We run walking trials for rehabilitation clinics and build our own field equipment.
We need a powered knee exoskeleton brace for the left leg, to help patients bend and straighten the knee as they walk.

1. Number: 20 a year, from our small machine shop. It has no gear shaper or wire cutter and cannot make moulds.
2. Torque at the knee: 9 N m continuous, 25 N m as the limit in use, and 30 N m as the drive's short peak. Knee speed: up to 300 degrees a second.
3. With the power off the leg must swing freely, against no more than 1 N m. The stop switch must free the knee even while the drive is braking it.
4. Range: from straight to at least 100 degrees of bend. A clinician must be able to limit both ends mechanically, with hand tools.
5. Fit: adults with a thigh girth of 470 to 540 mm, measured 250 mm above the knee. The length must adjust by at least 50 mm above the knee and 50 mm below it, without tools, and hold against a 100 N pull on a cuff.
6. Mass: at most 1.8 kg without leads, batteries and computer.
7. Size: at most 650 mm long at its shortest, to fit our cases, and at most 75 mm out from the skin at the knee. Leads don't count.
8. Supply: our waist pack gives 22.2 V and 15 A at peak through a keyed circular connector with ten signal pins. Its computer sends torque commands by USB, and its latching stop switch has a spare second pole.
9. Sensors: the thigh must carry our attitude sensor, 24 x 30 x 6 mm, with two M2.5 threads 23 mm apart. A lead must also run past the knee to the two-pin plug of our shoe sensor. That lead must be replaceable by itself.
10. Use: indoors and dry, over leggings. Everything soft must come off without tools between patients.

**Design reasoning**

**What 25 N m does to a leg**

The torque reaches the leg only as pushes from the cuffs. One 75 mm cuff on each link would have to push with 25 / 0.075 = 333 N at its edges. Two cuffs on each link push far less. Within 650 mm I can put their centres 255.5 and 85 mm above the knee, and 93.5 and 230 mm below it. The couple is then 25 / 0.1705 = 147 N on the thigh and 25 / 0.1365 = 183 N on the calf.

**A drive that lets go**

Free swing rules out a high ratio, because friction and rotor inertia come back through it, the inertia by its square. Direct drive swings best. But an 81 mm motor with an 8 mm stack gives 1.05 N m, so 9 N m needs a 69 mm stack, and with 23 mm of padding and joint under it that breaks the 75 mm limit. A 9:1 belt fails too: even a 110 mm pulley at the knee needs a 12 mm one at the motor, with fewer than eight teeth of 5 mm pitch.

I choose a bought frameless outrunner of that size and one 9:1 planetary stage on the knee axis.

- Continuous: 1.05 x 9 = 9.45 N m, which leaves 5% for gear friction.
- Peak: 3.5 x 9 = 31.5 N m at 37 A.
- Speed: 22.2 V x 100 rpm/V / 9 = 247 rpm, or 1,480 degrees a second unloaded.
- Power: 25 N m at 300 degrees a second is 131 W. It takes about 29 A, which heats the winding by 29.4² x 0.21 = 182 W. Together that is 313 W of the supply's 333 W.

**Gears the shop can cut**

Sun, planets and ring have 12, 42 and 96 teeth of module 0.5, and 1 + 96/12 = 9. Three planets share the load. At 30 N m each sun mesh carries 3.33 / 3 / 0.003 = 370 N. Twelve teeth would be undercut, so the sun is shifted by +0.3 and the planets by -0.3, which keeps the 13.5 mm centre distance.

Sun and planets are 16MnCr5, hobbed and case-hardened, and then ground on the sun's journals and in the planets' bores. The ring can't be shaped or wire-cut here, so it is broached in toughened 42CrMo4 and not hardened again. Three lugs hold it in an aluminium holder, which also carries the stator.

**The actuator's bearings are the knee**

Two 40 x 50 x 6 mm bearings, one on each side of the planets, carry the output, so the knee needs no separate outer hinge. If the end cuff took the whole calf load, 25 / 0.23 = 109 N would act 85 mm inward of their middle. That is 9.2 N m over a 14.6 mm spacing, or about 690 N on the worse bearing, against a static rating of about 2 kN.

The front and rear housings are turned from 6061-T6, with a 98 mm outside diameter. A raised land and a thermal pad lead the bridge's heat from the driver board into the rear housing. The cover is printed in PA12.

**Thin outer bars and their price**

Only the outer side is driven. Its uprights are 3.175 mm titanium, Ti-6Al-4V, 30.5 mm wide. They are cut by water jet, since a laser can embrittle the edges, which are then polished. In its own plane the bar is easily strong enough: 25 N m / 492 mm³ = 51 MPa. But the leg's middle lies 88 mm inward of the bar at the top cuff, so 147 N also twists it by 12.9 N m. Over 102 mm³ that is 126 MPa of shear, and 224 MPa combined.

At the lock notches and the calf plate's last tapped hole I estimate 315 to 375 MPa. That rules out 6061-T6, which yields at about 276 MPa. It also rules out 7075-T6, which endures roughly 160 and by estimate would last only some 100,000 full-torque cycles: a broken bar can bring a walking patient down. Ti-6Al-4V endures roughly 500. With no help from the leg I estimate that the bar twists by 6 to 9 degrees.

A 5 mm bar of 7075-T6 would leave 94 MPa of the 224, and peaks of 375 x 94/224 = 157 MPa, which is too close to 160 for an estimate. It would also thicken both outer sliders and need a longer carrier. Either way costs some 120 g over the three outer pieces. Titanium's 500 MPa holds for smooth samples, so a bar must still pass a fatigue test. Regular inspection stays.

The inner uprights carry no knee torque, since their hinge is free. They are 6061-T6, joggled to follow the leg, and turn on a polymer bush. Slots between their plates' screws and beside the lock notches win back 25 g, and leave at least 14 mm of their width.

**Stops in ten-degree steps**

The shank's edge meets each stop about 30 mm from the axis, so 30 N m gives 1,000 N. Two M3 screws clamping a slotted stop might hold 600 N by friction, which is too little. Each 7075-T6 block therefore stands on two hardened 3 mm dowels in a row of reamed holes, and its screws only hold it down. I estimate 1,400 N on the worse dowel, or 1,400 / 7.07 = 200 MPa in shear.

Extension sets from -10 to 30 degrees and flexion from 90 to 120. Rubber stands 1.5 mm proud and touches about 3 degrees early. A printed guard turns with the shank and keeps fingers and clothing out.

**Cuffs without moulds**

At 20 a year the plates, sleeves, buckles and levers are sintered from PA12. A screw clamp on the sliders would need a tool, so sprung levers drop into seven notches at 10 mm pitch, which gives 60 mm on each link. At 100 N a lever's tooth sees 100 / (4.2 x 4) = 6 MPa in shear. Inner and outer sleeves lock separately, so two levers are pressed for each adjustment.

Straps with loop pile on both faces are trimmed to the wearer and closed by removable hook tabs. Pads cling by hook-and-loop patches.

**Leads across a bending joint**

The harness is tied to a saddle on the thigh plate, so a tug from the waist reaches no plug at the knee. The attitude sensor sits on a shelf of that plate, which spares the twisted bar two holes.

The 1.5 mm shoe lead crosses the knee as a free bow in a 2.4 mm slit of the guard. It is tied on both sides and has its own plug on the thigh plate.

The switch's second pole feeds the bridge's enable line through the USB lead's fifth core. Opening it turns the bridge off, so braking ends too.

The encoder reads a magnet on the rotor, so it repeats every 360 / 9 = 40 degrees of knee angle. The joint is therefore zeroed against the extension stop, with the rubber pressed home, before any torque is allowed.

**Order of building**

Carrier, stator, rotor and driver are built as groups. They go onto the front housing from one side, with the rear housing between rotor and driver. The thigh upright, shank upright, stops and guard follow from the leg side, then plates, sleeves, pads and the inner frame. Straps and harness come last. To reset a stop, take off the knee pad and three screws, then draw the guard inward, away from the actuator, and slide it rearward off the shoe lead.

**Check against the brief**

- 9 N m continuous: not met. The motor's rating allows it, but 10.6² x 0.21 = 24 W on some 0.025 m² of metal, at 12 W/m²K, heats the closed housing by about 80 degrees, which has to be measured. A thermistor on the driver board, beside a screw that stands on the rear housing, therefore lowers the torque before the metal burns a hand. It does so gradually, from 45 °C on and to none at 50, so that the knee doesn't give way under the patient. In a room at 25 °C the housing stays at 45 with 24 x 20/80 = 6 W, or 5.3 A, so about 4.5 N m can last. More motor or fins would cost mass, so I ask the buyer: how long must 9 N m last at a stretch?
- 25 N m: not met, because the thigh sleeve may see up to 50 MPa, and I allow it 21. At 9 N m that falls to 50 x 9/25 = 18. The metal parts stay below yield, and the outer bars' peaks of 375 MPa below the roughly 500 that titanium endures, but bars and printed cuffs are still to be tested.
- 30 N m peak: to be tested. The motor gives it, but it needs 35 A before gear friction, and the motor may draw its 37 A only for a few seconds.
- 300 degrees a second: met. Together with 25 N m it leaves only 20 W for other losses, so to be tested.
- Free swing under 1 N m: to be tested; I expect under 0.5 at a steady speed, to which the rotor's inertia adds when the leg speeds up or slows down. The magnet ring alone brings 0.051 x 0.042² x 9² = 0.0073 kg m² to the knee, which uses up the other 0.5 N m at 0.5 / 0.0073 = 68 rad/s². If patients' legs accelerate harder than that, the rotor must get lighter. The stop circuit is also to be tested.
- Range: met. With the widest settings the rubber touches at about -7 and 117 degrees. Both ends are limited with hand tools.
- Thigh girth: to be tested; I estimate 420 to 600 mm before a strap has to be trimmed.
- Length adjustment: met, 60 mm on each link. The 100 N pull: met by calculation, since the notch presses on the lever's tooth with 100 / (2 x 3.175) = 16 MPa, and the nylon holds 42.
- Mass: to be weighed. I estimate 1.7 to 1.8 kg with the titanium bars and the slotted inner uprights, to which the thigh sleeve's thicker walls will add; any excess must come off the inner uprights.
- Length: met, about 580 mm over the pads. Stand-out at the knee: met, 65 mm.
- Supply: plug and voltage fit, but the 15 A limit isn't shown to hold. 313 / 22.2 = 14.1 A leaves out losses in bridge and gears, and 30 N m at 300 degrees a second would take 260 + 157 = 417 W. The controller must also limit the supply current, which it doesn't yet.
- USB and both sensors: met. The shoe lead can be changed alone.
- Soft parts off without tools: met.
- Production: 20 a year needs no moulds, shaper or wire cutter.

Other weak spots remain. The thigh sleeve may see 30 to 40 MPa, and near 50 in sharp corners, if the leg gives its wings no support; sintered nylon holds 42 to 48. A break could make the patient fall, so it needs thicker walls and rounder corners, until at most 42 / 2 = 21 MPa is left. Which walls, and how thick, has to be calculated together with the room for buckle, bar and pad. The other three outer cuffs take 11 to 12 N m where this one takes 12.9, on plates just as thick, so they need the same calculation. Half the static strength doesn't cover fatigue either: what the nylon endures step after step has to be found before the 21 MPa can stand. There is no torque sensor, no brake and no water sealing.

The model that follows doesn't have the stronger thigh sleeve yet, and I won't release it before that, the other outer cuffs' calculation and the supply current limit are done.

design.py (build123d, millimetres) builds the pieces and their assembly, and ends with product, the parts list, where each made piece names the folder of its shop programs. Its other words: bodies: what moves as one, the first standing still; joins: how the copies of a body hold; joints: a tree, each at 0 in the pose drawn; after: joints that move first; holds_by: the pair that keeps a setting, or hand, or load; stops: copies that meet at the end of a range; couples: gears, screws, belts and cables; springs: their two ends; cables: drawn only; order: each copy with the way it comes from, and how far; show: about six seconds of the product at work; stands: false if it is held, hung or bolted down; mounted: what a wall, door or bench holds; planet: wheels on a carrier; bends: pressed aside as the other moves; in_place: wound, tied or threaded where it sits; yearly: how many are made in a year; spec: the ratings, loads, sizes and flows of such a product; drives: what moves each axis; tolerances: datums, sizes and fits that matter, by piece. Part 1 of 4:

FILE: design.py
"""Powered knee orthosis for the left leg: a flat 9:1 actuator between two uprights, four strapped cuffs and a passive inner hinge."""
from collections import namedtuple
from math import acos, asin, atan2, cos, degrees, hypot, radians, sin, sqrt, tan

from build123d import *


# ---------------------------------------------------------------- the knee
KNEE_HEIGHT = 327.4
KNEE_ANGLE = 5
EXTENSION, FLEXION = 0, 120  # as the two stop blocks are set
STOP_STEP, EXTENSION_SETTINGS, FLEXION_SETTINGS = 10, (-10, 30), (90, 120)  # each is set to the wearer in steps
TORQUE_LIMIT = 25  # N m
VOLTS, SUPPLY_AMPS, PEAK_AMPS = 22.2, 15, 37  # the peaks in the supply's leads and in the motor's
WINDING_OHMS = 0.21  # from phase to phase, warm

# ---------------------------------------------------------------- actuator: Z runs outward along the knee axis from the housing's face, X to the rear, Y up
CASE_D = 98
LEAD = 0.3  # lead-in chamfers
PILOT_PLAY = 0.04
PRESS, BEARING_PRESS = 0.02, 0.01
DOWEL_PLAY, DOWEL_POSITION = 0.06, 0.02  # in the holes that a pair of dowels slips into, and the zone that holds each hole's axis
REAM_STOCK = 0.2
FLOOR, LEDGE, CASE_TOP = 2, 5, 20  # front housing
NOSE_D, NOSE_Z, NOSE_PLAY = 56, -3, 0.6  # stands in the thigh upright's bore
CAVITY_R, LEDGE_R, WALL_R, SCALLOP_W = 44.1, 39.4, 47.3, 8
SCALLOP_END, POCKET_END = 7.5, 10  # degrees from a screw to the centre of a pocket's end
SPIGOT_D, SPIGOT_Z, SPIGOT_SEAT = 95.6, 18.5, 18.3  # between the two housings
MOUNT_R = 42.5  # eight M3 on an 85 circle
MOUNT_DOWEL_D, MOUNT_DOWEL_LENGTH, MOUNT_DOWEL_ANGLES = 5, 8, (45, 225)  # tight in the thigh upright, which they locate
MOUNT_DOWEL_DRILL_Z = LEDGE + 0.6
MOUNT_ANGLES = [MOUNT_DOWEL_ANGLES[0] + 22.5 + 45 * k for k in range(8)]
RIM_R = 46.2  # circle of the housing's and the cover's screws
CASE_ANGLES = [55 + 60 * k for k in range(6)]
CASE_THREAD_Z, CASE_DRILL_Z, CASE_SEAT_Z, CASE_COUNTERBORE_D = 13, 11.6, 23.8, 4.2

MAIN_BORE, MAIN_OD, MAIN_W = 40, 50, 6  # bearing 6708
MAIN_SEAT_D, MAIN_JOURNAL_D = MAIN_OD - BEARING_PRESS, MAIN_BORE + BEARING_PRESS
MAIN_LIP_D, MAIN_SHOULDER_D, RELIEF_R, RELIEF_W = 47.5, 43, 19.7, 1
PILOT_BORE, PILOT_OD, PILOT_W = 4, 9, 4  # bearing 684
TAIL_BORE, TAIL_OD, TAIL_W = 10, 15, 4  # bearing 6700

MODULE, SUN_TEETH, PLANET_TEETH, RING_TEETH, SHIFT, BACKLASH = 0.5, 12, 42, 96, 0.3, 0.03
RATIO = 1 + RING_TEETH / SUN_TEETH
ORBIT_R = MODULE * (SUN_TEETH + PLANET_TEETH) / 2
PLANET_ANGLES = (90, 210, 330)
PLANET_W, PLANET_LEAD, TOOTH_LEAD, SHIM, SHIM_D = 7.5, 0.2, 0.5, 0.5, 8  # the teeth are chamfered at the end that enters its mate
PLANET_PIN_D, PLANET_PIN_LENGTH, NEEDLE_D, CAGE_W, NEEDLE_PLAY = 4, 19.8, 1.5, 7, 0.01  # needle cage K4x7x7, between a roller within h5 and a bore ground to G6
PLANET_BORE = PLANET_PIN_D + 2 * NEEDLE_D + NEEDLE_PLAY
GEAR_Z0, GEAR_Z1 = 4, 12.6  # the room between the two carrier bearings
PLANET_Z = (GEAR_Z0 + GEAR_Z1 - PLANET_W) / 2
RING_D, RING_RELIEF_D, LUG_R, LUG_W, LUG_Z, LUG_ROOT, LUG_ANGLES = 55, 54.6, 33, 6, 6, 1.6, (30, 150, 270)
LUG_FILLET = 0.8
HUB_D, HUB_TOP = RING_D - 2 * PILOT_PLAY, 3.8  # the front housing's pilot for the gear holder
HOLDER_FLANGE_D, HOLDER_FLANGE_Z, HOLDER_SHOULDER_D, HOLDER_NECK_D, HOLDER_TOP = 71, 6, 62, 54, 19.4
HOLDER_R, HOLDER_ANGLES, HOLDER_DOWEL_ANGLE, LUG_SLOT_Z, LUG_PLAY = 32.5, [60 * k for k in range(6)], 90, LUG_Z + LUG_FILLET + 0.2, 0.06
STATOR_FLAT, FLANGE_FLAT = 28.9, 33  # on the holder: one clocks the stator, the other clears its wires

FLANGE_D, FLANGE_Z, FLANGE_R, FLANGE_ANGLES = 37, -4.5, 14, [60 * k for k in range(6)]  # output: six M4 on a 28 circle
DOWEL_D, DOWEL_ANGLES, DOWEL_FLOOR = 3, (30, 150), 1.2
PLANET_ROOM_R, SUN_ROOM_R, PILOT_RELIEF_D = 11.4, 9, 7
POST_R, POST_ANGLES, POST_THREAD_Z, POST_DRILL_Z = 15.5, (30, 150, 270), 5.7, 4.2
PLATE_BORE, PLATE_TOP = 18, GEAR_Z1 + MAIN_W  # closing plate
SUN_SHANK_D, SUN_Z = 4.8, (-5.5, 4.4, 12.8, 23.8)  # tip, teeth from and to, end
SUN_GUIDE_D, SUN_GUIDE_Z = 3.9, -0.2  # the tip is in its bearing before the rotor's magnets reach the stator
SUN_SHOULDER_Z = GEAR_Z0 + 0.2  # the rotor's end float
HEX_AF, HEX_PLAY, HEX_Z, HEX_RELIEF = 4, 0.03, 17.8, 0.5  # the sun's hexagon finds the hub's before its round seat is pressed

STATOR_BORE, STATOR_D, STACK_Z0, STACK_Z1, SLOTS, TOOTH_W, YOKE_R, SHOE_R, END_TURN = 59, 81, 9, 17, 36, 2.6, 31.8, 39.6, 2.2
IRON_D, IRON_BORE, IRON_Z0, IRON_Z1, POLES, POLE_W, POLE_R, POLE_Z1 = 87, 84.6, 8.5, 20.5, 42, 5, 40.8, 17.5
DISC_Z0, DISC_Z1, DISC_RIM_R, BOSS_D, SHOULDER_D = 20, 21.8, 40.6, 10, 11.4  # rotor hub
SPOKES, SPOKE_W, WINDOW_R0, WINDOW_R1, WINDOW_CORNER = 6, 7, 13, 38, 3.2
MAGNET_D, MAGNET_H, MAGNET_SEAT_D = 6, 2.5, 6.05

BACK_Z0, BACK_Z1, BACK_TOP, BACK_R = 22.6, 24, 26, 44.2  # rear housing: its rim's top
TAIL_LIP_D, TAIL_BOSS_R, LAND_Z = 13.4, 9.5, 27.5
LAND_AT, LAND_SIZE = (-2, -18.8), (40, 11)  # carries the bridge's heat into the housing
BOARD_Z, BOARD_T, BOARD_R, BOARD_CUT, BOARD_BOSS_D = 28.3, 1.6, 41.5, -35.5, 6
BOARD_SCREW_R, BOARD_ANGLES = 34, (25, 115, 205, 295)
HOUSING_THERMISTOR, HOUSING_THERMISTOR_R = (2, 1.2, 0.8), 28.5  # on the board, beside a screw whose boss brings it the housing's heat
PHASE_PITCH, PHASE_D, THERMISTOR_D = 5, 2, 1  # three motor wires of 1.3 mm2 in PTFE, and the twin lead of the winding's thermistor
WIRE_ANGLE, WIRE_R, WIRE_Z, WIRE_BEND_R, WIRE_EXIT = 270, 46.05, 3.05, 6.1, 67.5  # their way under the rotor's rim and up the wall
WIRE_POCKET_ANGLE, WIRE_WINDOW_Y, WIRE_WINDOW_W = 7, -40, 16
GUIDE_WALL, GUIDE_FOOT, GUIDE_KEY_Z, GUIDE_EAR_T, GUIDE_SCREW_R, GUIDE_SCREW_ANGLE = 0.8, 75, 22.5, 1.2, 43, 16.5  # the lead guide stands between them and the rotor
MOTOR_PLUG_W, MOTOR_PLUG_Y, PEG_Y, PEG_D = 15.4, (-39.6, -27.5), -36, 2.2
PHASE_PIN_D, PHASE_PIN_Y, THERMISTOR_PIN_D, THERMISTOR_PIN_Y, PIN_REACH = 2.5, -30.5, 0.7, -33.7, 3  # the header under the board
PHASE_HOLE_D, THERMISTOR_HOLE_D, POWER_HOLE_D = 2.7, 0.9, 2  # in the board
CLIP_Y, CLIP_SPAN, CLIP_W, CLIP_T, CLIP_PAD_R = -38.3, 21, 5, 1.5, 42.2  # holds the motor's plug down

COVER_EDGE_Z, FIELD_R, FIELD_Z, CEILING_Z, COVER_BORE_R, COVER_LIP_Z = 28.5, 41.5, 35, 33.2, 42.8, 25
COVER_ANGLES, COVER_SEAT_Z = (30, 102, 130, 182, 211, 284), 29.5
BLOCK_SCREW_ANGLE, BLOCK_SEAT_Z = 313, 40
PLUG_ANGLE = -17  # the way that both plugs point
BLOCK_U, BLOCK_V, BLOCK_Z, BLOCK_DRAFT, BLOCK_TOP_R = 22.5, (-34, 22), 41.5, 2.5, 45  # the raised block over plugs and capacitors
BEVEL_R, BEVEL_ANGLE, BEVEL_SLOPE = 37.5, -4, 25  # along the block's rear edge
RIM_NOTCH_ANGLE, RIM_NOTCH_R, RIM_NOTCH_W = 99.5, 43.9, 10  # round the top screw
LAMP_AT, LAMP_RECESS_D, LAMP_DEPTH, LENS_D, LENS_T = (-8.5, 3.5), 16, 2, 9, 1
FACET = [(-18, -4), (-9.5, -14.5), (-22, -32), (-33, -25)]
GROOVES = [[(-7, -17), (-3, -18), (-22, -42), (-27, -38)], [(-0.5, -19.5), (5, -21), (-1, -49), (-8, -49)]]
DIMPLE = [(-7.5, -11), (7.5, -13.5), (6.5, -19.5), (-4, -16)]
FACET_RISE, GROOVE_DEPTH, DIMPLE_DEPTH = 1.5, 1.8, 0.6
USB_U, USB_V, USB_Z = 41, 4, BOARD_Z + BOARD_T + 1.4  # mouth of the micro-B socket
USB_EDGE_U = USB_U - 0.7  # a flat on the board, which the socket's flared mouth overhangs
POWER_U, POWER_V, POWER_PITCH, POWER_D = 33, -15.5, 5, 2.6  # the two supply leads
POWER_Z = BOARD_Z + BOARD_T + POWER_D / 2
GROMMET_R, GROMMET_W, GROMMET_H, GROMMET_T, GROMMET_SQUEEZE = 45.4, 11, 8.4, 3, 0.9  # as cut; the cover squeezes it onto the leads
XT30_U, XT30_V, XT30_SECTION = 79, -18, (10.2, 5.2)
POWER_BENDS_U = (54, 66)
SHRINK_D, SHRINK_LENGTH, RED_SHRINK_U = 3.8, 6, 50  # heat-shrink tube over the plug's two solder cups, and on the red lead

# ---------------------------------------------------------------- uprights: Y runs away from the knee, Z away from the leg, the outer face at Z = 0
SHEET, BAR_W, BAR_CORNER = 3.175, 30.5, 4
THIGH_OFFSET, THIGH_RING_D, THIGH_END, THIGH_BLEND = 15, 99, 147, (12, 5)
THIGH_BENDS = [(56, 3, 19)]  # line, angle, inner radius
SHANK_BENDS = [(35, -3, 19)]
SHANK_HUB_D, SHANK_BORE, HUB_BLEND = 48, 6, 8
STOP_RADII, STOP_T, STOP_END, STOP_WASHER_T = (28, 43), 5, 175, 0.5  # the stop block, as it lies for a straight knee
Row = namedtuple("Row", "r angles")
STOP_DOWELS, STOP_DOWEL_LENGTH = Row(31.6, (182, 222)), 8  # hardened and tight in the block, they carry the knee's torque into the thigh upright
STOP_BOLTS = Row(36.3, (187, 227))  # two M3, which only hold the block down
BUFFER_Y, BUFFER_W, BUFFER_DEPTH, BUFFER_PROUD, DOVETAIL = -30, 6, 6, 1.5, 0.5  # the shank meets rubber of 90 Shore A first
GUARD_R, GUARD_WALL, GUARD_TOP, GUARD_FLOOR, GUARD_NOTCH_Z = 45.5, 1.6, -4, -11.5, -8.7  # turns with the shank, and shuts in both stops
GUARD_SCREW_R, GUARD_ANGLES, GUARD_BOSS_D, GUARD_SEAT_Z = 19.5, (30, 150, 270), 9.5, -10.8
SLIT, LID_T, SLIT_LEAD, ISLAND_AT, ISLAND_D, COIN_AT = 2.4, 1.8, 0.5, (10, -13), 48, (5, -5)  # the guard's double bottom: the foot sensor's lead moves in the slit, and the pad lies on the lid
ADJUSTABLE_START, SCREW_PITCH, POST_PITCH = 60, 30, 64
LAP_HOLE_D, SPACER_D, SPACER_LENGTH = 4.1, 6, 3  # the lap's screws fit closely, and clamp through steel spacers in the thigh plate
INNER_BEND_R, JOGGLE, CALF_JOGGLE, JOGGLE_START, JOGGLE_CLEAR = 10, 40, 25, 30, 42  # the inner uprights follow the leg
HINGE_D, PIVOT_D, PIVOT_SPIGOT_D, PIVOT_HEAD_D, PIVOT_HEAD_T, WASHER_T, WASHER_D = 44, 10, 8, 24, 2, 1, 22  # inner hinge
BUSH_D, BUSH_FLANGE_D, BUSH_LENGTH, HINGE_PLAY = 12, 18, 4, 0.3  # its plain bearing
CAP_D, CAP_H, KNEE_PAD_D = 46, 5, 56
PLATE_SLOT, SLEEVE_SLOT, SLEEVE_SLOT_Y = (48, 14), (70, 12), -25  # they lighten the inner uprights; the last from the end cuff's middle

# ---------------------------------------------------------------- cuffs: X to the rear, Z away from the leg; the strap's track lies DROP under the upright's face
# at: from the knee; high: of the plates; radius, front: the front arc and the flat before it; corner, rear: the same behind
# hook, wing: along the front arc; rise, tilt: how the buckle lies
Cuff = namedtuple("Cuff", "at high radius front corner rear hook wing rise tilt")
UPPER_THIGH = Cuff(255.5, 74, 80, 27, 48, 10, 12, 31, 5, 9)
LOWER_THIGH = Cuff(85, 76, 68, 27, 40, 0, 11.5, 39, 1.6, 3)
UPPER_CALF = Cuff(93.5, 80, 58, 25, 32, 6, 14.5, 41, 1.6, -2)
LOWER_CALF = Cuff(230, 82, 54, 21, 34, 7, 7, 34, 1.6, -3)
DROP, PLATE_T, LOBE, TRACK_W, PLATE_CORNER, REAR_WING_ANGLE, CROWN = 8, 4.5, 1.2, 53, 28, 62, 4.5
LOBE_RIM, LOBE_SINK = 1.6, 0.5  # on the outer sleeves, a bead runs round each lobe
SINK, SINK_ANGLE = 2, 18  # where the strap lies on a plate its track is deeper, so that the tabs pass
STRAP_W, STRAP_T, ANCHOR_R, ANCHOR_RISE, ANCHOR_ANGLE, ANCHOR_W = 50, 1.5, 2.2, 4, 35, 7
# The straps have loop pile on both faces. Each end folds back and clings by an alligator tab, whose two jaws of hooks open, so that a strap is trimmed to its wearer.
TAB_LENGTH, TAB_T, JAW_LENGTH, JAW_T = 50, 1.5, 25, 1
TAIL_ANGLES = (115, 130)  # the ends lie so far round the leg, behind and in front, which leaves 40 to 60 of girth to draw in
PAD_T, PAD_MARGIN, PAD_CORNER, PAD_PAST_HOOK, PAD_REAR_ANGLE, SEAM_INSET = 6, 9, 36, 50, 74, 4
PAD_RELIEF_X = (-16, 0)  # from here rearward the outer lower thigh pad ends with its plate, clear of the knee guard
PATCH_X, PATCH_SIZE, PATCH_T, COIN_D = -13, (13, 40), 1, 20  # the hook-and-loop tape by which the pads cling, in a recess
RIB_W, WIDE_RIB_W, RIB_LENGTH, RIB_RAMP, POST_D = 20, 24, 46, 1.6, 12
FOOT_LEAD_D, GROOVE_X, GROOVE_W, GROOVE_TURN_R = 1.5, 8, 2, 5  # the foot sensor's lead lies in a groove behind the calf's pads
# It is tied to both knee plates, and leaves each by a turn toward the front. Between them 138 of it lie in a free bow, which bends to no less than R29 over the knee's range.
Outlet = namedtuple("Outlet", "x z start tie corner heading")  # start, tie, corner: along Y
THIGH_OUTLET, CALF_OUTLET = Outlet(13, -10.6, -14, -29.5, -35, 208), Outlet(GROOVE_X, -9.1, 27.5, 35.5, 43.5, 155)
OUTLET_RUN, CALF_NOSE_X, CALF_NOSE_END, BOW_AT = 4, (5, 16), 47, (-42, 0)
RIB_HEAD_REAR, RIB_HEAD_Y = 15, (20, 32)  # the head of the calf plate's rib stays behind the upright
ANKLE_TIE_Y, ANKLE_TIE_Z, ANKLE_RAMP = -35, -7, (-31, -20)  # a third tie, in the shank sleeve, takes a tug from the shoe
LEAD_PLUG_AT, LEAD_PLUG_SIZE, LEAD_PLUG_MOUTH, LEAD_SOCKET_LENGTH = (16.3, -4, -7.4), (9, 6, 4), (4, 4.4, 2.4), 8  # the lead plugs into a socket of the harness beside the thigh plate's rib
INNER_SCREW_SEAT, NUT_SEAT = -7.5, -SHEET - SPACER_LENGTH

PLAY, SLEEVE_W, SLEEVE_TOP, SLEEVE_BACK, SLEEVE_BEVEL, PANEL_W, PANEL_DEPTH = 0.3, 37, 2.8, -6, 3.5, 21, 0.8
BLEND_FRONT, BLEND_REAR_ANGLE = 11, 24
THIGH_MOUTH, SHANK_MOUTH, INNER_MOUTH = 149.2, 91.5, 74  # the last from the cuff's middle
TIP_INSET, STOP_INSET, STOP_HEAD_D = 9, 15, 5  # upright's tip and stop screw from the sleeve's end
NOTCH_PITCH, NOTCHES, NOTCH_W, NOTCH_DEPTH, NOTCH_SLANT = 10, 7, 4.4, 2, 22  # fully round beyond that depth; flanks square to the lever's pivot, so no load lifts it
OVERTRAVEL, TRAVEL = 2, NOTCH_PITCH * (NOTCHES - 1) + 0.5  # the sleeve slides on a little past both end notches
FINGER_SLOT_Y, FINGER_SLOT, FINGER_SLOT_DEPTH = 25, (9, 2.6), 0.5  # in the lever's finger pad
LEVER_X, LEVER_Y, TOOTH_Y, LEVER_T, LEVER_TAIL, LEVER_GAP, LEVER_SWING, LEVER_PIN_D = -20.5, 20, 4.5, 4, 31, 5.5, 14, 2
KNURL_D, KNURL_LENGTH, LEVER_PIN_LENGTH = 2.2, 1.6, 8  # the pin's knurl bites into the upper ear
SPRING_Y, SPRING_D, SPRING_WIRE, SPRING_COILS, SPRING_FREE, SPRING_SEATS = 17, 4, 0.5, 8, 14, (-6.7, 3.8)

# the buckle, along its own length from the hook's tip: flat to BUCKLE_FLAT, then curved
BUCKLE_W, BUCKLE_T, BUCKLE_RAIL, BUCKLE_FLAT, BUCKLE_R = 58, 4, 6.4, 20, 50
BUCKLE_NOSE, BUCKLE_EYE, BUCKLE_SLOT, BUCKLE_END, BUCKLE_TAB = 2.4, (9.5, 29.5), (35, 52.5), 56.5, 59.5
BUCKLE_BAR, BUCKLE_BAR_R, BUCKLE_BAR_H, BUCKLE_BAR_W, BUCKLE_TAB_H = (41.6, 45.9), 3, 1, 54, 3.6
BUCKLE_RIM, BUCKLE_PANEL_DEPTH, BUCKLE_RIB, EYE_LEAD = 2.2, 0.5, 0.8, 0.5
HOOK_W, HOOK_LENGTH, HOOK_T, HOOK_TIP_T, BUCKLE_SEAT = 12.5, 17, 1.5, 1, 10  # the lip tapers, so that it bends evenly over the buckle's nose
HOOK_STEP_AT, HOOK_STEP, PLINTH_LENGTH, PLINTH_H = 3.5, 0.25, 4, 0.5  # a step parts its body from its round tip, and a plinth lies behind its heel
HOOK_BARB, HOOK_ENTRY, HOOK_SEAT, BUCKLE_LIFT = 0.4, 25, 8, 10  # the buckle is hooked on with its tab lifted so many degrees
REST_SPAN, REST_W, REST_FOOT = (39, 47), 2.2, 5  # two walls on the plate's tongue carry the buckle right under its bar, and flank the bar's ends

IMU_AT, IMU_SIZE, IMU_PITCH, IMU_THREAD, SHELF_T = 46, (24, 30, 6), 23, 5, 2.2  # on a shelf of the thigh plate, so that the twisted span of the upright has no hole for it
HARNESS_D = 9
SADDLE_AT, SADDLE_HEADING, SADDLE_SIZE = (-21.5, 56, 10), 137, (9, 6)  # the harness is tied to a saddle on an arm of the thigh plate
# a cable tie goes round its cable and a printed post, which lies at an angle to it across a window; head: across, along and high
Tie = namedtuple("Tie", "cable post angle window wide thick head")
LEAD_TIE, HARNESS_TIE = Tie(FOOT_LEAD_D, 2.5, 15, 5.6, 2.5, 1, (4.7, 5, 3.6)), Tie(HARNESS_D, 4, 15, 4.2, 3.6, 1.2, (6.2, 6.4, 4.6))

CLEAR = {2: 2.3, 2.5: 2.8, 3: 3.4, 4: 4.5}
PITCH = {2: 0.4, 2.5: 0.45, 3: 0.5, 4: 0.7}
SUNK_D = {2.5: 5.6, 3: 6.72}  # ISO 10642 heads
ON_BASE = (Align.CENTER, Align.CENTER, Align.MIN)


# ================================================================ shared features
def polar(r, angle):
    return r * cos(radians(angle)), r * sin(radians(angle))


def circle_of(r, angles):
    return [polar(r, a) for a in angles]


def outline(corners, plane=Plane.XY):
    """A polygon on a plane, facing along its normal."""
    turn = sum(a[0] * b[1] - a[1] * b[0] for a, b in zip(corners, [*corners[1:], corners[0]]))
    with BuildSketch(plane) as sketch:
        Polygon(*(corners if turn > 0 else corners[::-1]), align=None)
    return sketch.sketch


def broken(profile):
    """Corners (r, z) of a turned profile; one with a third number is chamfered by that much."""
    corners = []
    for k, p in enumerate(profile):
        ends = (profile[k - 1], profile[(k + 1) % len(profile)]) if len(p) == 3 else ()
        steps = [(q, p[2] / hypot(q[0] - p[0], q[1] - p[1])) for q in ends]
        corners += [(p[0] + (q[0] - p[0]) * f, p[1] + (q[1] - p[1]) * f) for q, f in steps] or [p]
    return corners


def turn(profile, mode=Mode.ADD):
    revolve(outline(broken(profile), Plane.XZ), Axis.Z, mode=mode)


def block(x0, x1, y0, y1, z0, z1, mode=Mode.ADD):
    with Locations(((x0 + x1) / 2, (y0 + y1) / 2, (z0 + z1) / 2)):
        Box(abs(x1 - x0), abs(y1 - y0), abs(z1 - z0), mode=mode)


def posts(points, d, z0, z1, mode=Mode.ADD):
    with Locations(*[(x, y, min(z0, z1)) for x, y in points]):
        Cylinder(d / 2, abs(z1 - z0), align=ON_BASE, mode=mode)


def holes(points, d, z0, z1):
    posts(points, d, z0, z1, Mode.SUBTRACT)


def sketch_holes(points, d):
    with Locations(*points):
        Circle(d / 2, mode=Mode.SUBTRACT)


def sinks(points, d, z, way, angle=90):
    """Cones d across at z, pointing along way: countersinks, lead-ins and drill points."""
    with Locations(*[Pos(x, y, z) * Rot(0 if way > 0 else 180, 0, 0) for x, y in points]):
        Cone(d / 2, 0, d / 2 / tan(radians(angle / 2)), align=ON_BASE, mode=Mode.SUBTRACT)


def blind_threads(points, d, top, thread_z, drill_z):
    holes(points, d, thread_z, top)
    holes(points, d - PITCH[d], drill_z, top)
    sinks(points, d - PITCH[d], drill_z, -1, 140)


def round_corners(near, radius):
    """Rounds the corners of the sketch in hand that lie nearest to the given points."""
    fillet([vertices().sort_by_distance((*p, 0))[0] for p in near], radius)


# ================================================================ gears
def gear_curves(teeth, shift, root, tip, thinned):
    """Three points on each arc round an involute wheel with a tooth on +X."""
    pitch_r = MODULE * teeth / 2
    base = pitch_r * cos(radians(20))
    inv = lambda a: tan(a) - a
    half = lambda r: degrees((MODULE * (radians(90) + 2 * shift * tan(radians(20))) - thinned) / (2 * pitch_r) + inv(radians(20)) - inv(acos(min(base / r, 1))))
    low = max(base, root)
    flank = [(r, half(r)) for r in (low, low + 0.4 * (tip - low), tip)]
    foot = [[(r, half(low)) for r in (root, (root + low) / 2, low)]] if low > root else []
    rising = [[(r, -a) for r, a in curve] for curve in (*foot, flank)]
    falling = [curve[::-1] for curve in (flank, *foot)]
    tooth = [*rising, [(tip, -half(tip)), (tip, 0), (tip, half(tip))], *falling, [(root, half(low)), (root, 180 / teeth), (root, 360 / teeth - half(low))]]
    return [[polar(r, a + 360 * k / teeth) for r, a in curve] for k in range(teeth) for curve in tooth]


def tip_r(teeth, shift):
    return MODULE * (teeth / 2 + 1 + shift)


def wheel_curves(teeth, shift):
    return gear_curves(teeth, shift, tip_r(teeth, shift) - 2.25 * MODULE, tip_r(teeth, shift), BACKLASH)


RING_TIP_R = MODULE * (RING_TEETH / 2 - 1 - SHIFT)
RING_CURVES = gear_curves(RING_TEETH, -SHIFT, RING_TIP_R, RING_TIP_R + 2.25 * MODULE, -BACKLASH)


def toothed(curves, z):
    with BuildSketch(Plane.XY.offset(z)) as sketch:
        with BuildLine():
            for a, b, c in curves:
                straight = abs((b[0] - a[0]) * (c[1] - a[1]) - (b[1] - a[1]) * (c[0] - a[0])) < 1e-9
                Line(a, c) if straight else ThreePointArc(a, b, c)
        make_face()
    return sketch.sketch


# ================================================================ actuator pieces
FRONT_PROFILE = [(0, NOSE_Z), (NOSE_D / 2, NOSE_Z, LEAD), (NOSE_D / 2, 0), (CASE_D / 2, 0, LEAD), (CASE_D / 2, CASE_TOP, LEAD), (0, CASE_TOP)]
MOUNT_HOLES, MOUNT_DOWEL_HOLES = circle_of(MOUNT_R, MOUNT_ANGLES), circle_of(MOUNT_R, MOUNT_DOWEL_ANGLES)
CASE_HOLES, HOLDER_HOLES, HOLDER_DOWEL = circle_of(RIM_R, CASE_ANGLES), circle_of(HOLDER_R, HOLDER_ANGLES), [polar(HOLDER_R, HOLDER_DOWEL_ANGLE)]
GUIDE_HOLES = circle_of(GUIDE_SCREW_R, (WIRE_ANGLE - GUIDE_SCREW_ANGLE, WIRE_ANGLE + GUIDE_SCREW_ANGLE))
POCKET_ANGLES = MOUNT_ANGLES[:3] + MOUNT_ANGLES[5:7]  # none at the dowels and the wires


def arc_slot(outer_r, start, end):
    with BuildSketch() as slot:
        SlotArc(Edge.make_circle(outer_r - SCALLOP_W / 2, start_angle=start, end_angle=end), SCALLOP_W)
    return slot.sketch


def scallop():
    return arc_slot(WALL_R, SCALLOP_END, 60 - SCALLOP_END)


def floor_pocket():
    return arc_slot(CAVITY_R - 0.1, POCKET_END, 45 - POCKET_END)


def wire_pocket():
    with BuildSketch() as pocket:
        for outer_r in (WALL_R, WALL_R - SCALLOP_W / 2):
            add(arc_slot(outer_r, WIRE_ANGLE - WIRE_POCKET_ANGLE, WIRE_ANGLE + WIRE_POCKET_ANGLE))
    return pocket.sketch


def make_front_housing():
    with BuildPart() as housing:
        turn(FRONT_PROFILE)
        with BuildSketch(Plane.XY.offset(LEDGE)):  # the rotor's room, and the wall thinned between the screws
            Circle(CAVITY_R)
            for a in CASE_ANGLES:
                add(scallop(), rotation=a)
        extrude(amount=CASE_TOP, mode=Mode.SUBTRACT)
        with BuildSketch(Plane.XY.offset(FLOOR)):  # the floor, between the mounting bosses and the holder's pilot
            Circle(LEDGE_R)
            for a in POCKET_ANGLES:
                add(floor_pocket(), rotation=a)
            add(wire_pocket())
        extrude(amount=LEDGE, mode=Mode.SUBTRACT)
        turn([(0, FLOOR), (HUB_D / 2, FLOOR), (HUB_D / 2, HUB_TOP, LEAD), (0, HUB_TOP)])
        holes([(0, 0)], SPIGOT_D, SPIGOT_SEAT, CASE_TOP)
        holes([(0, 0)], MAIN_SEAT_D, GEAR_Z0 - MAIN_W, HUB_TOP)
        holes([(0, 0)], MAIN_LIP_D, NOSE_Z, 0)
        turn([(0, HUB_TOP - LEAD), (MAIN_SEAT_D / 2, HUB_TOP - LEAD), (MAIN_SEAT_D / 2 + LEAD, HUB_TOP), (0, HUB_TOP)], Mode.SUBTRACT)
        holes(MOUNT_HOLES, 3, 0, LEDGE)
        holes(GUIDE_HOLES, 2, 0, LEDGE)
        holes(MOUNT_DOWEL_HOLES, MOUNT_DOWEL_D + DOWEL_PLAY, 0, LEDGE)
        holes(MOUNT_DOWEL_HOLES, MOUNT_DOWEL_D - REAM_STOCK, 0, MOUNT_DOWEL_DRILL_Z)
        sinks(MOUNT_DOWEL_HOLES, MOUNT_DOWEL_D - REAM_STOCK, MOUNT_DOWEL_DRILL_Z, 1, 140)
        sinks(MOUNT_DOWEL_HOLES, MOUNT_DOWEL_D + 2 * LEAD, 0, 1)
        holes(HOLDER_HOLES, CLEAR[2.5], 0, FLOOR)
        sinks(HOLDER_HOLES, SUNK_D[2.5], 0, 1)
        holes(HOLDER_DOWEL, DOWEL_D + PRESS, 0, FLOOR)
        blind_threads(CASE_HOLES, 2, SPIGOT_SEAT, CASE_THREAD_Z, CASE_DRILL_Z)
    return housing.part


TAIL_TOP = BACK_Z0 + TAIL_W
REAR_PROFILE = [(TAIL_LIP_D / 2, BOARD_Z), (TAIL_LIP_D / 2, TAIL_TOP), ((TAIL_OD - BEARING_PRESS) / 2, TAIL_TOP), ((TAIL_OD - BEARING_PRESS) / 2, BACK_Z0, LEAD), (BACK_R, BACK_Z0), (BACK_R, SPIGOT_Z),
                ((SPIGOT_D - PILOT_PLAY) / 2, SPIGOT_Z, LEAD), ((SPIGOT_D - PILOT_PLAY) / 2, CASE_TOP), (CASE_D / 2, CASE_TOP, LEAD), (CASE_D / 2, BOARD_Z)]
BOARD_HOLES = circle_of(BOARD_SCREW_R, BOARD_ANGLES)
COVER_HOLES, BLOCK_HOLE = circle_of(RIM_R, COVER_ANGLES), [polar(RIM_R, BLOCK_SCREW_ANGLE)]
CLIP_HOLES, PEG_HOLES = [(side * CLIP_SPAN / 2, CLIP_Y) for side in (-1, 1)], [(side * PHASE_PITCH, PEG_Y) for side in (-1, 1)]


def wire_window():
    with BuildSketch(Plane.XY.offset(SPIGOT_Z)) as window:
        with Locations((0, WIRE_WINDOW_Y)):
            Rectangle(WIRE_WINDOW_W, WALL_R, align=(Align.CENTER, Align.MAX))
        Circle(WALL_R, mode=Mode.INTERSECT)
        fillet(vertices(), 1.6)
    return window.sketch


def make_rear_housing():
    with BuildPart() as housing:
        turn(REAR_PROFILE)
        holes([(0, 0)], CASE_D + 2, LAND_Z, BOARD_Z)
        turn([(CLIP_PAD_R, BACK_TOP), (CASE_D, BACK_TOP), (CASE_D, LAND_Z), (CLIP_PAD_R, LAND_Z)], Mode.SUBTRACT)
        with BuildSketch(Plane.XY.offset(BACK_Z1)):  # the floor, less the pads for the wire clip
            Circle(BACK_R)
            with Locations(*[(x, y - CLIP_W) for x, y in CLIP_HOLES]):
                SlotCenterToCenter(2 * CLIP_W, CLIP_W, rotation=90, mode=Mode.SUBTRACT)
            round_corners([(side * (CLIP_SPAN + CLIP_W) / 2, CLIP_Y - 4) for side in (-1, 1)], 1.6)
        extrude(amount=BACK_TOP, mode=Mode.SUBTRACT)
        turn([(TAIL_OD / 2, BACK_Z1), (TAIL_BOSS_R, BACK_Z1), (TAIL_BOSS_R, LAND_Z), (TAIL_LIP_D / 2, LAND_Z), (TAIL_LIP_D / 2, TAIL_TOP), (TAIL_OD / 2, TAIL_TOP)])
        with BuildSketch(Plane.XY.offset(BACK_Z1)):
            with Locations(LAND_AT):
                RectangleRounded(*LAND_SIZE, 2)
        extrude(amount=LAND_Z - BACK_Z1)
        posts(BOARD_HOLES, BOARD_BOSS_D, BACK_Z1, BOARD_Z)
        extrude(wire_window(), BACK_TOP, mode=Mode.SUBTRACT)  # way for the motor's plug; the lead guide stands in it and clocks the housing
        block(-WIRE_WINDOW_W / 2, WIRE_WINDOW_W / 2, -BACK_R + 1, -CASE_D, SPIGOT_Z, CASE_TOP, Mode.SUBTRACT)
        holes(CASE_HOLES + PEG_HOLES, CLEAR[2], SPIGOT_Z, BACK_TOP)
        holes(CASE_HOLES, CASE_COUNTERBORE_D, CASE_SEAT_Z, BACK_TOP)
        holes(COVER_HOLES + BLOCK_HOLE + CLIP_HOLES, 2, SPIGOT_Z, LAND_Z)
        holes(BOARD_HOLES, 2.5, BACK_Z0, BOARD_Z)
    return housing.part


HOLDER_PROFILE = [(MAIN_LIP_D / 2, HOLDER_TOP), (MAIN_LIP_D / 2, PLATE_TOP), (MAIN_SEAT_D / 2, PLATE_TOP), (MAIN_SEAT_D / 2, GEAR_Z1, LEAD), (RING_D / 2, GEAR_Z1), (RING_D / 2, FLOOR, LEAD),
                  (HOLDER_FLANGE_D / 2, FLOOR, LEAD), (HOLDER_FLANGE_D / 2, HOLDER_FLANGE_Z), (HOLDER_SHOULDER_D / 2, HOLDER_FLANGE_Z), (HOLDER_SHOULDER_D / 2, STACK_Z0),
                  ((STATOR_BORE - PILOT_PLAY) / 2, STACK_Z0), ((STATOR_BORE - PILOT_PLAY) / 2, STACK_Z1 - 2, 0.5), (HOLDER_NECK_D / 2, STACK_Z1 - 2), (HOLDER_NECK_D / 2, HOLDER_TOP, LEAD)]
SLOT_SIDE = [(RING_D / 2 + LUG_ROOT - 6, (LUG_W + LUG_PLAY) / 2 + 6), (RING_D / 2 + LUG_ROOT, (LUG_W + LUG_PLAY) / 2), (HOLDER_FLANGE_D / 2 + 4, (LUG_W + LUG_PLAY) / 2)]
LUG_SLOT = [(x, -y) for x, y in SLOT_SIDE] + SLOT_SIDE[::-1]


def make_gear_holder():
    with BuildPart() as holder:
        turn(HOLDER_PROFILE)
        with BuildSketch(Plane.XY.offset(FLOOR)):  # slots for the ring gear's lugs, opened for their roots
            with PolarLocations(0, 3, LUG_ANGLES[0]):
                Polygon(*LUG_SLOT, align=None)
        extrude(amount=LUG_SLOT_Z - FLOOR, mode=Mode.SUBTRACT)
        for flat, z in ((FLANGE_FLAT, FLOOR), (STATOR_FLAT, STACK_Z0)):
            block(-HOLDER_R, HOLDER_R, -flat, -HOLDER_FLANGE_D, z, HOLDER_TOP, Mode.SUBTRACT)
        holes(HOLDER_HOLES, 2.5, FLOOR, HOLDER_FLANGE_Z)
        holes(HOLDER_DOWEL, DOWEL_D - PRESS, FLOOR, HOLDER_FLANGE_Z)
    return holder.part


RING_PROFILE = [(0, GEAR_Z0), (LUG_R, GEAR_Z0), (LUG_R, LUG_Z), ((RING_D + PRESS) / 2, LUG_Z), ((RING_D + PRESS) / 2, GEAR_Z1, 0.5), (0, GEAR_Z1)]


def make_ring_gear():
    with BuildPart() as ring:
        turn(RING_PROFILE)
        fillet(edges().filter_by(GeomType.CIRCLE).group_by(Axis.Z)[1].sort_by(SortBy.RADIUS)[0], LUG_FILLET)
        with BuildSketch(Plane.XY.offset(GEAR_Z0), mode=Mode.PRIVATE) as lugs:
            with PolarLocations(LUG_R, 3, LUG_ANGLES[0]):
                Rectangle(LUG_R, LUG_W)
            Circle(LUG_R, mode=Mode.INTERSECT)
            Circle(RING_RELIEF_D / 2)
            round_corners([polar(RING_D / 2, a + side * degrees(LUG_W / RING_D)) for a in LUG_ANGLES for side in (-1, 1)], LUG_ROOT)
        with BuildSketch(Plane.XY.offset(GEAR_Z0)):
            Circle(LUG_R + 1)
            add(lugs.sketch_local, mode=Mode.SUBTRACT)
        extrude(amount=LUG_Z + LUG_FILLET - GEAR_Z0, mode=Mode.SUBTRACT)
        extrude(toothed(RING_CURVES, GEAR_Z0), GEAR_Z1 - GEAR_Z0, dir=(0, 0, 1), mode=Mode.SUBTRACT)
        sinks([(0, 0)], 2 * (RING_TIP_R + TOOTH_LEAD), GEAR_Z0, 1)
    return ring.part


def hexagon(across, z):
    with BuildSketch(Plane.XY.offset(z)) as sketch:
        RegularPolygon(across / 2, 6, major_radius=False)
    return sketch.sketch


def chamfer_tips(tip, z, way):
    """Chamfers the ends of the teeth at z; the teeth run along way from there."""
    turn([(tip - TOOTH_LEAD, z), (tip + TOOTH_LEAD, z), (tip + TOOTH_LEAD, z + 2 * way * TOOTH_LEAD)], Mode.SUBTRACT)


def make_sun_gear():
    tip, teeth_from, teeth_to, end = SUN_Z
    seat = (SUN_SHANK_D + PRESS) / 2
    with BuildPart() as sun:
        turn([(0, tip), (SUN_GUIDE_D / 2, tip, LEAD), (SUN_GUIDE_D / 2, SUN_GUIDE_Z - LEAD), (PILOT_BORE / 2, SUN_GUIDE_Z), (PILOT_BORE / 2, SUN_SHOULDER_Z), (seat, SUN_SHOULDER_Z), (seat, HEX_Z), (0, HEX_Z)])
        extrude(toothed(wheel_curves(SUN_TEETH, SHIFT), teeth_from), teeth_to - teeth_from, dir=(0, 0, 1))
        chamfer_tips(tip_r(SUN_TEETH, SHIFT), teeth_from, 1)
        extrude(hexagon(HEX_AF - HEX_PLAY, HEX_Z), end - HEX_Z)
        chamfer_tips(seat, end, -1)
    return sun.part


def make_planet_gear():
    with BuildPart() as planet:
        extrude(toothed(wheel_curves(PLANET_TEETH, -SHIFT), 0), PLANET_W, dir=(0, 0, 1))
        chamfer_tips(tip_r(PLANET_TEETH, -SHIFT), PLANET_W, -1)
        Hole(PLANET_BORE / 2)
        sinks([(0, 0)], PLANET_BORE + 2 * PLANET_LEAD, PLANET_W, -1)
    return planet.part


CARRIER_PROFILE = [(0, FLANGE_Z), (FLANGE_D / 2, FLANGE_Z, LEAD), (FLANGE_D / 2, GEAR_Z0 - MAIN_W - LEAD), (MAIN_JOURNAL_D / 2, GEAR_Z0 - MAIN_W - LEAD, LEAD),
                   (MAIN_JOURNAL_D / 2, GEAR_Z0 - RELIEF_W), (RELIEF_R, GEAR_Z0 - RELIEF_W), (RELIEF_R, GEAR_Z0), (MAIN_SHOULDER_D / 2, GEAR_Z0), (MAIN_SHOULDER_D / 2, GEAR_Z1), (0, GEAR_Z1)]
PLANET_HOLES, POST_HOLES = circle_of(ORBIT_R, PLANET_ANGLES), circle_of(POST_R, POST_ANGLES)
FLANGE_HOLES, DOWEL_HOLES = circle_of(FLANGE_R, FLANGE_ANGLES), circle_of(FLANGE_R, DOWEL_ANGLES)


def make_carrier():
    with BuildPart() as carrier:
        turn(CARRIER_PROFILE)
        holes(PLANET_HOLES, 2 * PLANET_ROOM_R, GEAR_Z0, GEAR_Z1)
        holes([(0, 0)], 2 * SUN_ROOM_R, GEAR_Z0, GEAR_Z1)
        holes([(0, 0)], PILOT_OD - BEARING_PRESS, GEAR_Z0 - PILOT_W, GEAR_Z0)
        holes([(0, 0)], PILOT_RELIEF_D, FLANGE_Z, GEAR_Z0)
        sinks([(0, 0)], PILOT_OD - BEARING_PRESS + 2 * LEAD, GEAR_Z0, -1)
        holes(PLANET_HOLES, PLANET_PIN_D - PRESS, FLANGE_Z, GEAR_Z0)
        sinks(PLANET_HOLES, PLANET_PIN_D + 2 * LEAD, GEAR_Z0, -1)
        holes(FLANGE_HOLES, 4, FLANGE_Z, GEAR_Z0)
        holes(DOWEL_HOLES, DOWEL_D - PRESS, FLANGE_Z, DOWEL_FLOOR)
        sinks(DOWEL_HOLES, DOWEL_D + 2 * LEAD, FLANGE_Z, 1)
        sinks(DOWEL_HOLES, DOWEL_D - PRESS, DOWEL_FLOOR, 1, 140)
        blind_threads(POST_HOLES, 3, GEAR_Z1, POST_THREAD_Z, POST_DRILL_Z)
    return carrier.part


PLATE_PROFILE = [(PLATE_BORE / 2, GEAR_Z1), (MAIN_JOURNAL_D / 2, GEAR_Z1), (MAIN_JOURNAL_D / 2, PLATE_TOP, 0.5), (PLATE_BORE / 2, PLATE_TOP, LEAD)]


def make_closing_plate():
    with BuildPart() as plate:
        turn(PLATE_PROFILE)
        holes(PLANET_HOLES, PLANET_PIN_D + PRESS, GEAR_Z1, PLATE_TOP)
        sinks(PLANET_HOLES, PLANET_PIN_D + 2 * LEAD, GEAR_Z1, 1)
        holes(POST_HOLES, CLEAR[3], GEAR_Z1, PLATE_TOP)
        sinks(POST_HOLES, SUNK_D[3], PLATE_TOP, -1)
    return plate.part


DISC_R = (IRON_BORE - PILOT_PLAY) / 2
ROTOR_PROFILE = [(SUN_SHANK_D / 2, SUN_Z[2], LEAD), (BOSS_D / 2, SUN_Z[2], LEAD), (BOSS_D / 2, DISC_Z0), (DISC_RIM_R, DISC_Z0), (DISC_RIM_R, POLE_Z1), (DISC_R, POLE_Z1, LEAD), (DISC_R, DISC_Z1, 1),
                 (SHOULDER_D / 2, DISC_Z1), (SHOULDER_D / 2, BACK_Z0), (TAIL_BORE / 2, BACK_Z0), (TAIL_BORE / 2, TAIL_TOP, LEAD),
                 (MAGNET_SEAT_D / 2, TAIL_TOP), (MAGNET_SEAT_D / 2, TAIL_TOP - MAGNET_H), (0, TAIL_TOP - MAGNET_H),
                 (0, HEX_Z + HEX_RELIEF), ((SUN_SHANK_D - REAM_STOCK / 2) / 2, HEX_Z + HEX_RELIEF), ((SUN_SHANK_D - REAM_STOCK / 2) / 2, HEX_Z), (SUN_SHANK_D / 2, HEX_Z)]


def rotor_windows():
    with BuildSketch(Plane.XY.offset(DISC_Z0)) as windows:
        Circle(WINDOW_R1)
        Circle(WINDOW_R0, mode=Mode.SUBTRACT)
        with PolarLocations(WINDOW_R1, SPOKES):
            Rectangle(2 * WINDOW_R1, SPOKE_W, mode=Mode.SUBTRACT)
        fillet(vertices(), WINDOW_CORNER)
    return windows.sketch


def make_rotor_hub():
    with BuildPart() as hub:
        turn(ROTOR_PROFILE)
        extrude(rotor_windows(), DISC_Z1 - DISC_Z0, mode=Mode.SUBTRACT)
        extrude(hexagon(HEX_AF, HEX_Z), TAIL_TOP, mode=Mode.SUBTRACT)
    return hub.part


PHASE_XS, THERMISTOR_X = [k * PHASE_PITCH for k in (-1, 0, 1)], PHASE_PITCH / 2
WIRE_BEND = (WIRE_R - WIRE_BEND_R, WIRE_Z + WIRE_BEND_R)  # the centre of their turn under the rotor


def wire_way(inner, outer, top, foot):
    """A ring that follows the wires' turn and rise, between two radii of that turn."""
    on_turn = lambda r, a: (WIRE_BEND[0] + polar(r, -a)[0], WIRE_BEND[1] + polar(r, -a)[1])
    with BuildPart() as ring:
        with BuildSketch(Plane.XZ):
            with BuildLine():
                for r in (inner, outer):
                    ThreePointArc(*[on_turn(r, a) for a in (0, foot / 2, foot)])
                Line(on_turn(inner, foot), on_turn(outer, foot))
                Polyline(on_turn(inner, 0), (WIRE_BEND[0] + inner, top), (WIRE_BEND[0] + outer, top), on_turn(outer, 0))
            make_face()
        revolve(axis=Axis.Z)
    return ring.part


def make_lead_guide():
    bed, half, cheek = WIRE_BEND_R - PHASE_D / 2 - 0.1, WIRE_WINDOW_W / 2 - PLAY, PHASE_PITCH + PHASE_D / 2 + 0.1
    with BuildPart() as guide:
        add(wire_way(bed - GUIDE_WALL, bed + PHASE_D, GUIDE_KEY_Z, GUIDE_FOOT))
        extrude(outline([(-half, 0), (half, 0), (half, GUIDE_KEY_Z - 1), (half - 0.6, GUIDE_KEY_Z), (0.6 - half, GUIDE_KEY_Z), (-half, GUIDE_KEY_Z - 1)], Plane.XZ), CASE_D, mode=Mode.INTERSECT)
        block(-cheek, cheek, 0, -CASE_D, IRON_Z1, GUIDE_KEY_Z, Mode.SUBTRACT)
        with BuildPart(mode=Mode.SUBTRACT):  # a channel for each lead, which the housing's wall closes
            for x, d in (*[(x, PHASE_D) for x in PHASE_XS], (THERMISTOR_X, THERMISTOR_D)):
                block(x - d / 2 - 0.1, x + d / 2 + 0.1, 0, -CASE_D, 0, GUIDE_KEY_Z)
            add(wire_way(bed, WIRE_BEND_R + PHASE_D, GUIDE_KEY_Z, 90), mode=Mode.INTERSECT)
        with BuildSketch(Plane.XY.offset(LEDGE)):  # its ears on the ledge
            SlotArc(Edge.make_circle(GUIDE_SCREW_R, start_angle=WIRE_ANGLE - GUIDE_SCREW_ANGLE, end_angle=WIRE_ANGLE + GUIDE_SCREW_ANGLE), 4.6)
            Rectangle(2 * cheek + 0.4, 2 * CASE_D, mode=Mode.SUBTRACT)
            sketch_holes(GUIDE_HOLES, CLEAR[2])
        extrude(amount=GUIDE_EAR_T)
    return guide.part


def make_wire_clip():
    with BuildPart() as clip:
        with BuildSketch():
            SlotCenterToCenter(CLIP_SPAN, CLIP_W)
            with GridLocations(CLIP_SPAN, 0, 2, 1):
                Circle(CLEAR[2] / 2, mode=Mode.SUBTRACT)
        extrude(amount=CLIP_T)
    return clip.part


def plug_xy(u, v):
    """From the plugs' own axes to the actuator's."""
    return polar(hypot(u, v), degrees(atan2(v, u)) + PLUG_ANGLE)


PHASE_PADS, THERMISTOR_PADS = [(x, PHASE_PIN_Y) for x in PHASE_XS], [(side * THERMISTOR_X, THERMISTOR_PIN_Y) for side in (-1, 1)]
POWER_PADS = [plug_xy(POWER_U, POWER_V + side * POWER_PITCH / 2) for side in (-1, 1)]  # plus, minus

def make_driver_board():
    with BuildPart() as board:
        with BuildSketch():
            Circle(BOARD_R)
            with Locations((0, BOARD_CUT - BOARD_R / 2)):
                Rectangle(2 * BOARD_R, BOARD_R, mode=Mode.SUBTRACT)
            with Locations(plug_xy(USB_EDGE_U + BOARD_R / 2, 0)):
                Rectangle(BOARD_R, BOARD_R, rotation=PLUG_ANGLE, mode=Mode.SUBTRACT)
            sketch_holes(BOARD_HOLES, 2.7)
            sketch_holes(PHASE_PADS, PHASE_HOLE_D)
            sketch_holes(THERMISTOR_PADS, THERMISTOR_HOLE_D)
            sketch_holes(POWER_PADS, POWER_HOLE_D)
        extrude(amount=BOARD_T)
    return board.part


def plug_block(inset, z0, z1, v0, v1, lean):
    with BuildPart() as hump:
        for z, step in ((z0, inset), (z1, inset + lean)):
            with BuildSketch(Plane.XY.offset(z).rotated((0, 0, PLUG_ANGLE))):
                with Locations((BLOCK_U + 20, (v0 + v1) / 2)):
                    RectangleRounded(40 - 2 * step, v1 - v0 - 2 * step, 3)
        loft()
        turn([(0, z0), (CASE_D / 2 - inset, z0), (CASE_D / 2 - inset, CEILING_Z), (BLOCK_TOP_R - inset, BLOCK_Z), (0, BLOCK_Z)], Mode.INTERSECT)
        split(bisect_by=Plane(Pos(*polar(BEVEL_R, BEVEL_ANGLE), z1) * Rot(0, 0, BEVEL_ANGLE) * Rot(0, BEVEL_SLOPE, 0)), keep=Keep.BOTTOM)
    return hump.part


GROMMET_SKEW = degrees(asin(POWER_V / GROMMET_R))
GROMMET = Rot(0, 0, PLUG_ANGLE + GROMMET_SKEW) * Plane((GROMMET_R - GROMMET_T / 2, 0, BACK_TOP), x_dir=(0, 1, 0), z_dir=(1, 0, 0)).location


def make_grommet():
    with BuildPart() as grommet:
        with BuildSketch():
            RectangleRounded(GROMMET_W, GROMMET_H, 0.5, align=(Align.CENTER, Align.MIN))
            sketch_holes([(side * POWER_PITCH / 2 / cos(radians(GROMMET_SKEW)), POWER_Z - BACK_TOP) for side in (-1, 1)], POWER_D)
        extrude(amount=GROMMET_T)
    return grommet.part


def make_driver_cover():
    with BuildPart() as cover:
        turn([(0, COVER_LIP_Z), (BACK_R - 0.2, COVER_LIP_Z, LEAD), (BACK_R - 0.2, BACK_TOP), (CASE_D / 2, BACK_TOP, LEAD), (CASE_D / 2, COVER_EDGE_Z), (FIELD_R + 0.6, FIELD_Z - 1.2), (FIELD_R, FIELD_Z), (0, FIELD_Z)])
        add(plug_block(0, COVER_EDGE_Z - 1, BLOCK_Z, *BLOCK_V, BLOCK_DRAFT))
        posts(BLOCK_HOLE, 5.2, COVER_EDGE_Z, BLOCK_SEAT_Z)
        with BuildSketch(Plane.XY.offset(FIELD_Z - 1)):  # the slanted facet
            add(outline(FACET))
        rib = extrude(amount=FACET_RISE + 2, mode=Mode.PRIVATE)
        low, far, high = Vector(*FACET[0], FIELD_Z + 0.1), Vector(*FACET[3], FIELD_Z + 0.1), Vector(*FACET[1], FIELD_Z + FACET_RISE)
        add(rib.split(Plane(low, z_dir=(far - low).cross(high - low)), Keep.BOTTOM))
        with BuildPart(mode=Mode.SUBTRACT):  # the room inside, lower under the grooves and the lamp
            turn([(0, COVER_LIP_Z), (COVER_BORE_R, COVER_LIP_Z), (COVER_BORE_R, CEILING_Z - 2), (COVER_BORE_R - 2.5, CEILING_Z), (0, CEILING_Z)])
            block(-29, 8, -15, -CASE_D / 2, CEILING_Z - 1.5, FIELD_Z, Mode.SUBTRACT)
            holes([LAMP_AT], LAMP_RECESS_D + 2, CEILING_Z - 1.2, FIELD_Z)
            holes([LAMP_AT], LENS_D + 3, CEILING_Z - 1.8, FIELD_Z)
        add(plug_block(6.4, CEILING_Z - 3, BLOCK_Z - 1.8, -26.5, BLOCK_V[1] + 2, 0.5), mode=Mode.SUBTRACT)
        block(-15, 15, CLIP_Y, -CASE_D / 2, COVER_LIP_Z, BACK_TOP, Mode.SUBTRACT)  # lip and wall clear the clip's pads and the wires
        block(-WIRE_WINDOW_W / 2, WIRE_WINDOW_W / 2, CLIP_Y, -BACK_R, BACK_TOP, LAND_Z, Mode.SUBTRACT)
        for groove in GROOVES:
            extrude(outline(groove, Plane.XY.offset(FIELD_Z - GROOVE_DEPTH)), 5, mode=Mode.SUBTRACT)
        extrude(outline(DIMPLE, Plane.XY.offset(FIELD_Z - DIMPLE_DEPTH)), 5, mode=Mode.SUBTRACT)
        with Locations((*LAMP_AT, FIELD_Z - LAMP_DEPTH)):
            Cone(LAMP_RECESS_D / 2 - 1.2, LAMP_RECESS_D / 2, LAMP_DEPTH, align=ON_BASE, mode=Mode.SUBTRACT)
        holes([LAMP_AT], LENS_D + 0.3, FIELD_Z - LAMP_DEPTH - 0.7, FIELD_Z)
        holes([LAMP_AT], LENS_D - 2.5, BOARD_Z, FIELD_Z)
        with BuildSketch(Plane((*plug_xy(USB_U - 4, 0), 0), x_dir=(*plug_xy(0, 1), 0), z_dir=(*plug_xy(1, 0), 0))):
            with Locations((USB_V, USB_Z)):
                RectangleRounded(11.6, 7.8, 2)
            with Locations(*[(POWER_V + side * POWER_PITCH / 2, POWER_Z - 5) for side in (-1, 1)]):  # open below, so that the cover lifts off the leads
                SlotCenterToCenter(10, POWER_D + 0.5, rotation=90)
        extrude(amount=15, mode=Mode.SUBTRACT)
        with Locations(GROMMET):  # its pocket, with room to bulge
            for half, back in ((GROMMET_W / 2 + 0.2, -0.2), (GROMMET_W / 2 - 0.8, -3)):
                block(-half, half, -2, GROMMET_H - GROMMET_SQUEEZE, back, GROMMET_T + 0.2, Mode.SUBTRACT)
        holes(COVER_HOLES + BLOCK_HOLE, CLEAR[2], COVER_LIP_Z, BLOCK_Z)
        holes(COVER_HOLES, 4.6, COVER_SEAT_Z, BLOCK_Z)
        with Locations(Rot(0, 0, RIM_NOTCH_ANGLE)):
            block(RIM_NOTCH_R, CASE_D, -RIM_NOTCH_W / 2, RIM_NOTCH_W / 2, COVER_SEAT_Z, BLOCK_Z, Mode.SUBTRACT)
        holes(BLOCK_HOLE, 4.6, BLOCK_SEAT_Z, BLOCK_Z)
    return cover.part


def make_lamp_window():
    with BuildPart() as window:
        Cylinder(LENS_D / 2, LENS_T, align=ON_BASE)
    return window.part


# ================================================================ uprights
def allowance(angle, radius):
    return radians(abs(angle)) * (radius + SHEET / 2)


def bend_centre(y, angle, radius):
    return Vector(0, y - allowance(angle, radius) / 2, radius if angle > 0 else -SHEET - radius)


def after(bends):
    """Where the flat beyond the last of the bends comes to lie."""
    place = Location()
    for y, angle, radius in bends:
        centre = bend_centre(y, angle, radius)
        place = place * Pos(centre) * Rot(angle, 0, 0) * Pos(-centre) * Pos(0, -allowance(angle, radius), 0)
    return place


def fold(blank, bends, x):
    """Adds the blank, bent along lines across its bar, whose middle lies at x."""
    edges = [-200, *[y + side * allowance(angle, radius) / 2 for y, angle, radius in bends for side in (-1, 1)], 500]
    for k in range(len(bends) + 1):
        with BuildPart(mode=Mode.PRIVATE) as flat:
            extrude(blank, SHEET, dir=(0, 0, -1))
            block(-100, 100, edges[2 * k], edges[2 * k + 1], -10, 10, Mode.INTERSECT)
        add(flat.part.moved(after(bends[:k])))
        if k < len(bends):
            end = Face.make_rect(BAR_W, SHEET, Plane((x, edges[2 * k + 1], -SHEET / 2), x_dir=(1, 0, 0), z_dir=(0, 1, 0)))
            knee = Solid.revolve(end, abs(bends[k][1]), Axis(bend_centre(*bends[k]), (bends[k][1], 0, 0)))
            add(knee.moved(after(bends[:k])))


def joggled(bends, start, target, y, angle, back):
    """Two more bends, so far apart that an upright which starts at start comes to lie in the plane of target."""
    pair = lambda length: [*bends, (y, angle, INNER_BEND_R), (y + length, back, INNER_BEND_R)]
    return pair(20 + (target.inverse() * start * after(pair(20))).position.Z / sin(radians(back)))


def flat_y(bends, start, target):
    """What to add to a distance along target, to find it on the blank."""
    return -(target.inverse() * start * after(bends)).position.Y


def across(cuff):
    """From the outer upright's face to the inner one's."""
    return Pos(0, 0, -2 * (cuff.radius + DROP)) * Rot(0, 180, 0)


KNEE = Pos(0, 0, KNEE_HEIGHT) * Rot(90, 0, 0)
OUTPUT = KNEE * Rot(0, 0, KNEE_ANGLE)
THIGH_FACE = KNEE * after(THIGH_BENDS) * Pos(-THIGH_OFFSET, 0, 0)
THIGH = THIGH_FACE * Pos(0, 0, -SHEET)
SHANK_START = OUTPUT * Rot(0, 0, 180) * Pos(0, 0, FLANGE_Z)
SHANK = SHANK_START * after(SHANK_BENDS)

INNER_KNEE_BEND = [(SHANK_BENDS[0][0], -SHANK_BENDS[0][1], INNER_BEND_R)]
INNER_SHANK_START = SHANK_START * Rot(0, 180, 0)
HINGE_DEPTH = -((SHANK * across(UPPER_CALF)).inverse() * INNER_SHANK_START * after(INNER_KNEE_BEND)).position.Z / cos(radians(SHANK_BENDS[0][1]))
INNER_SHANK_START *= Pos(0, 0, HINGE_DEPTH)
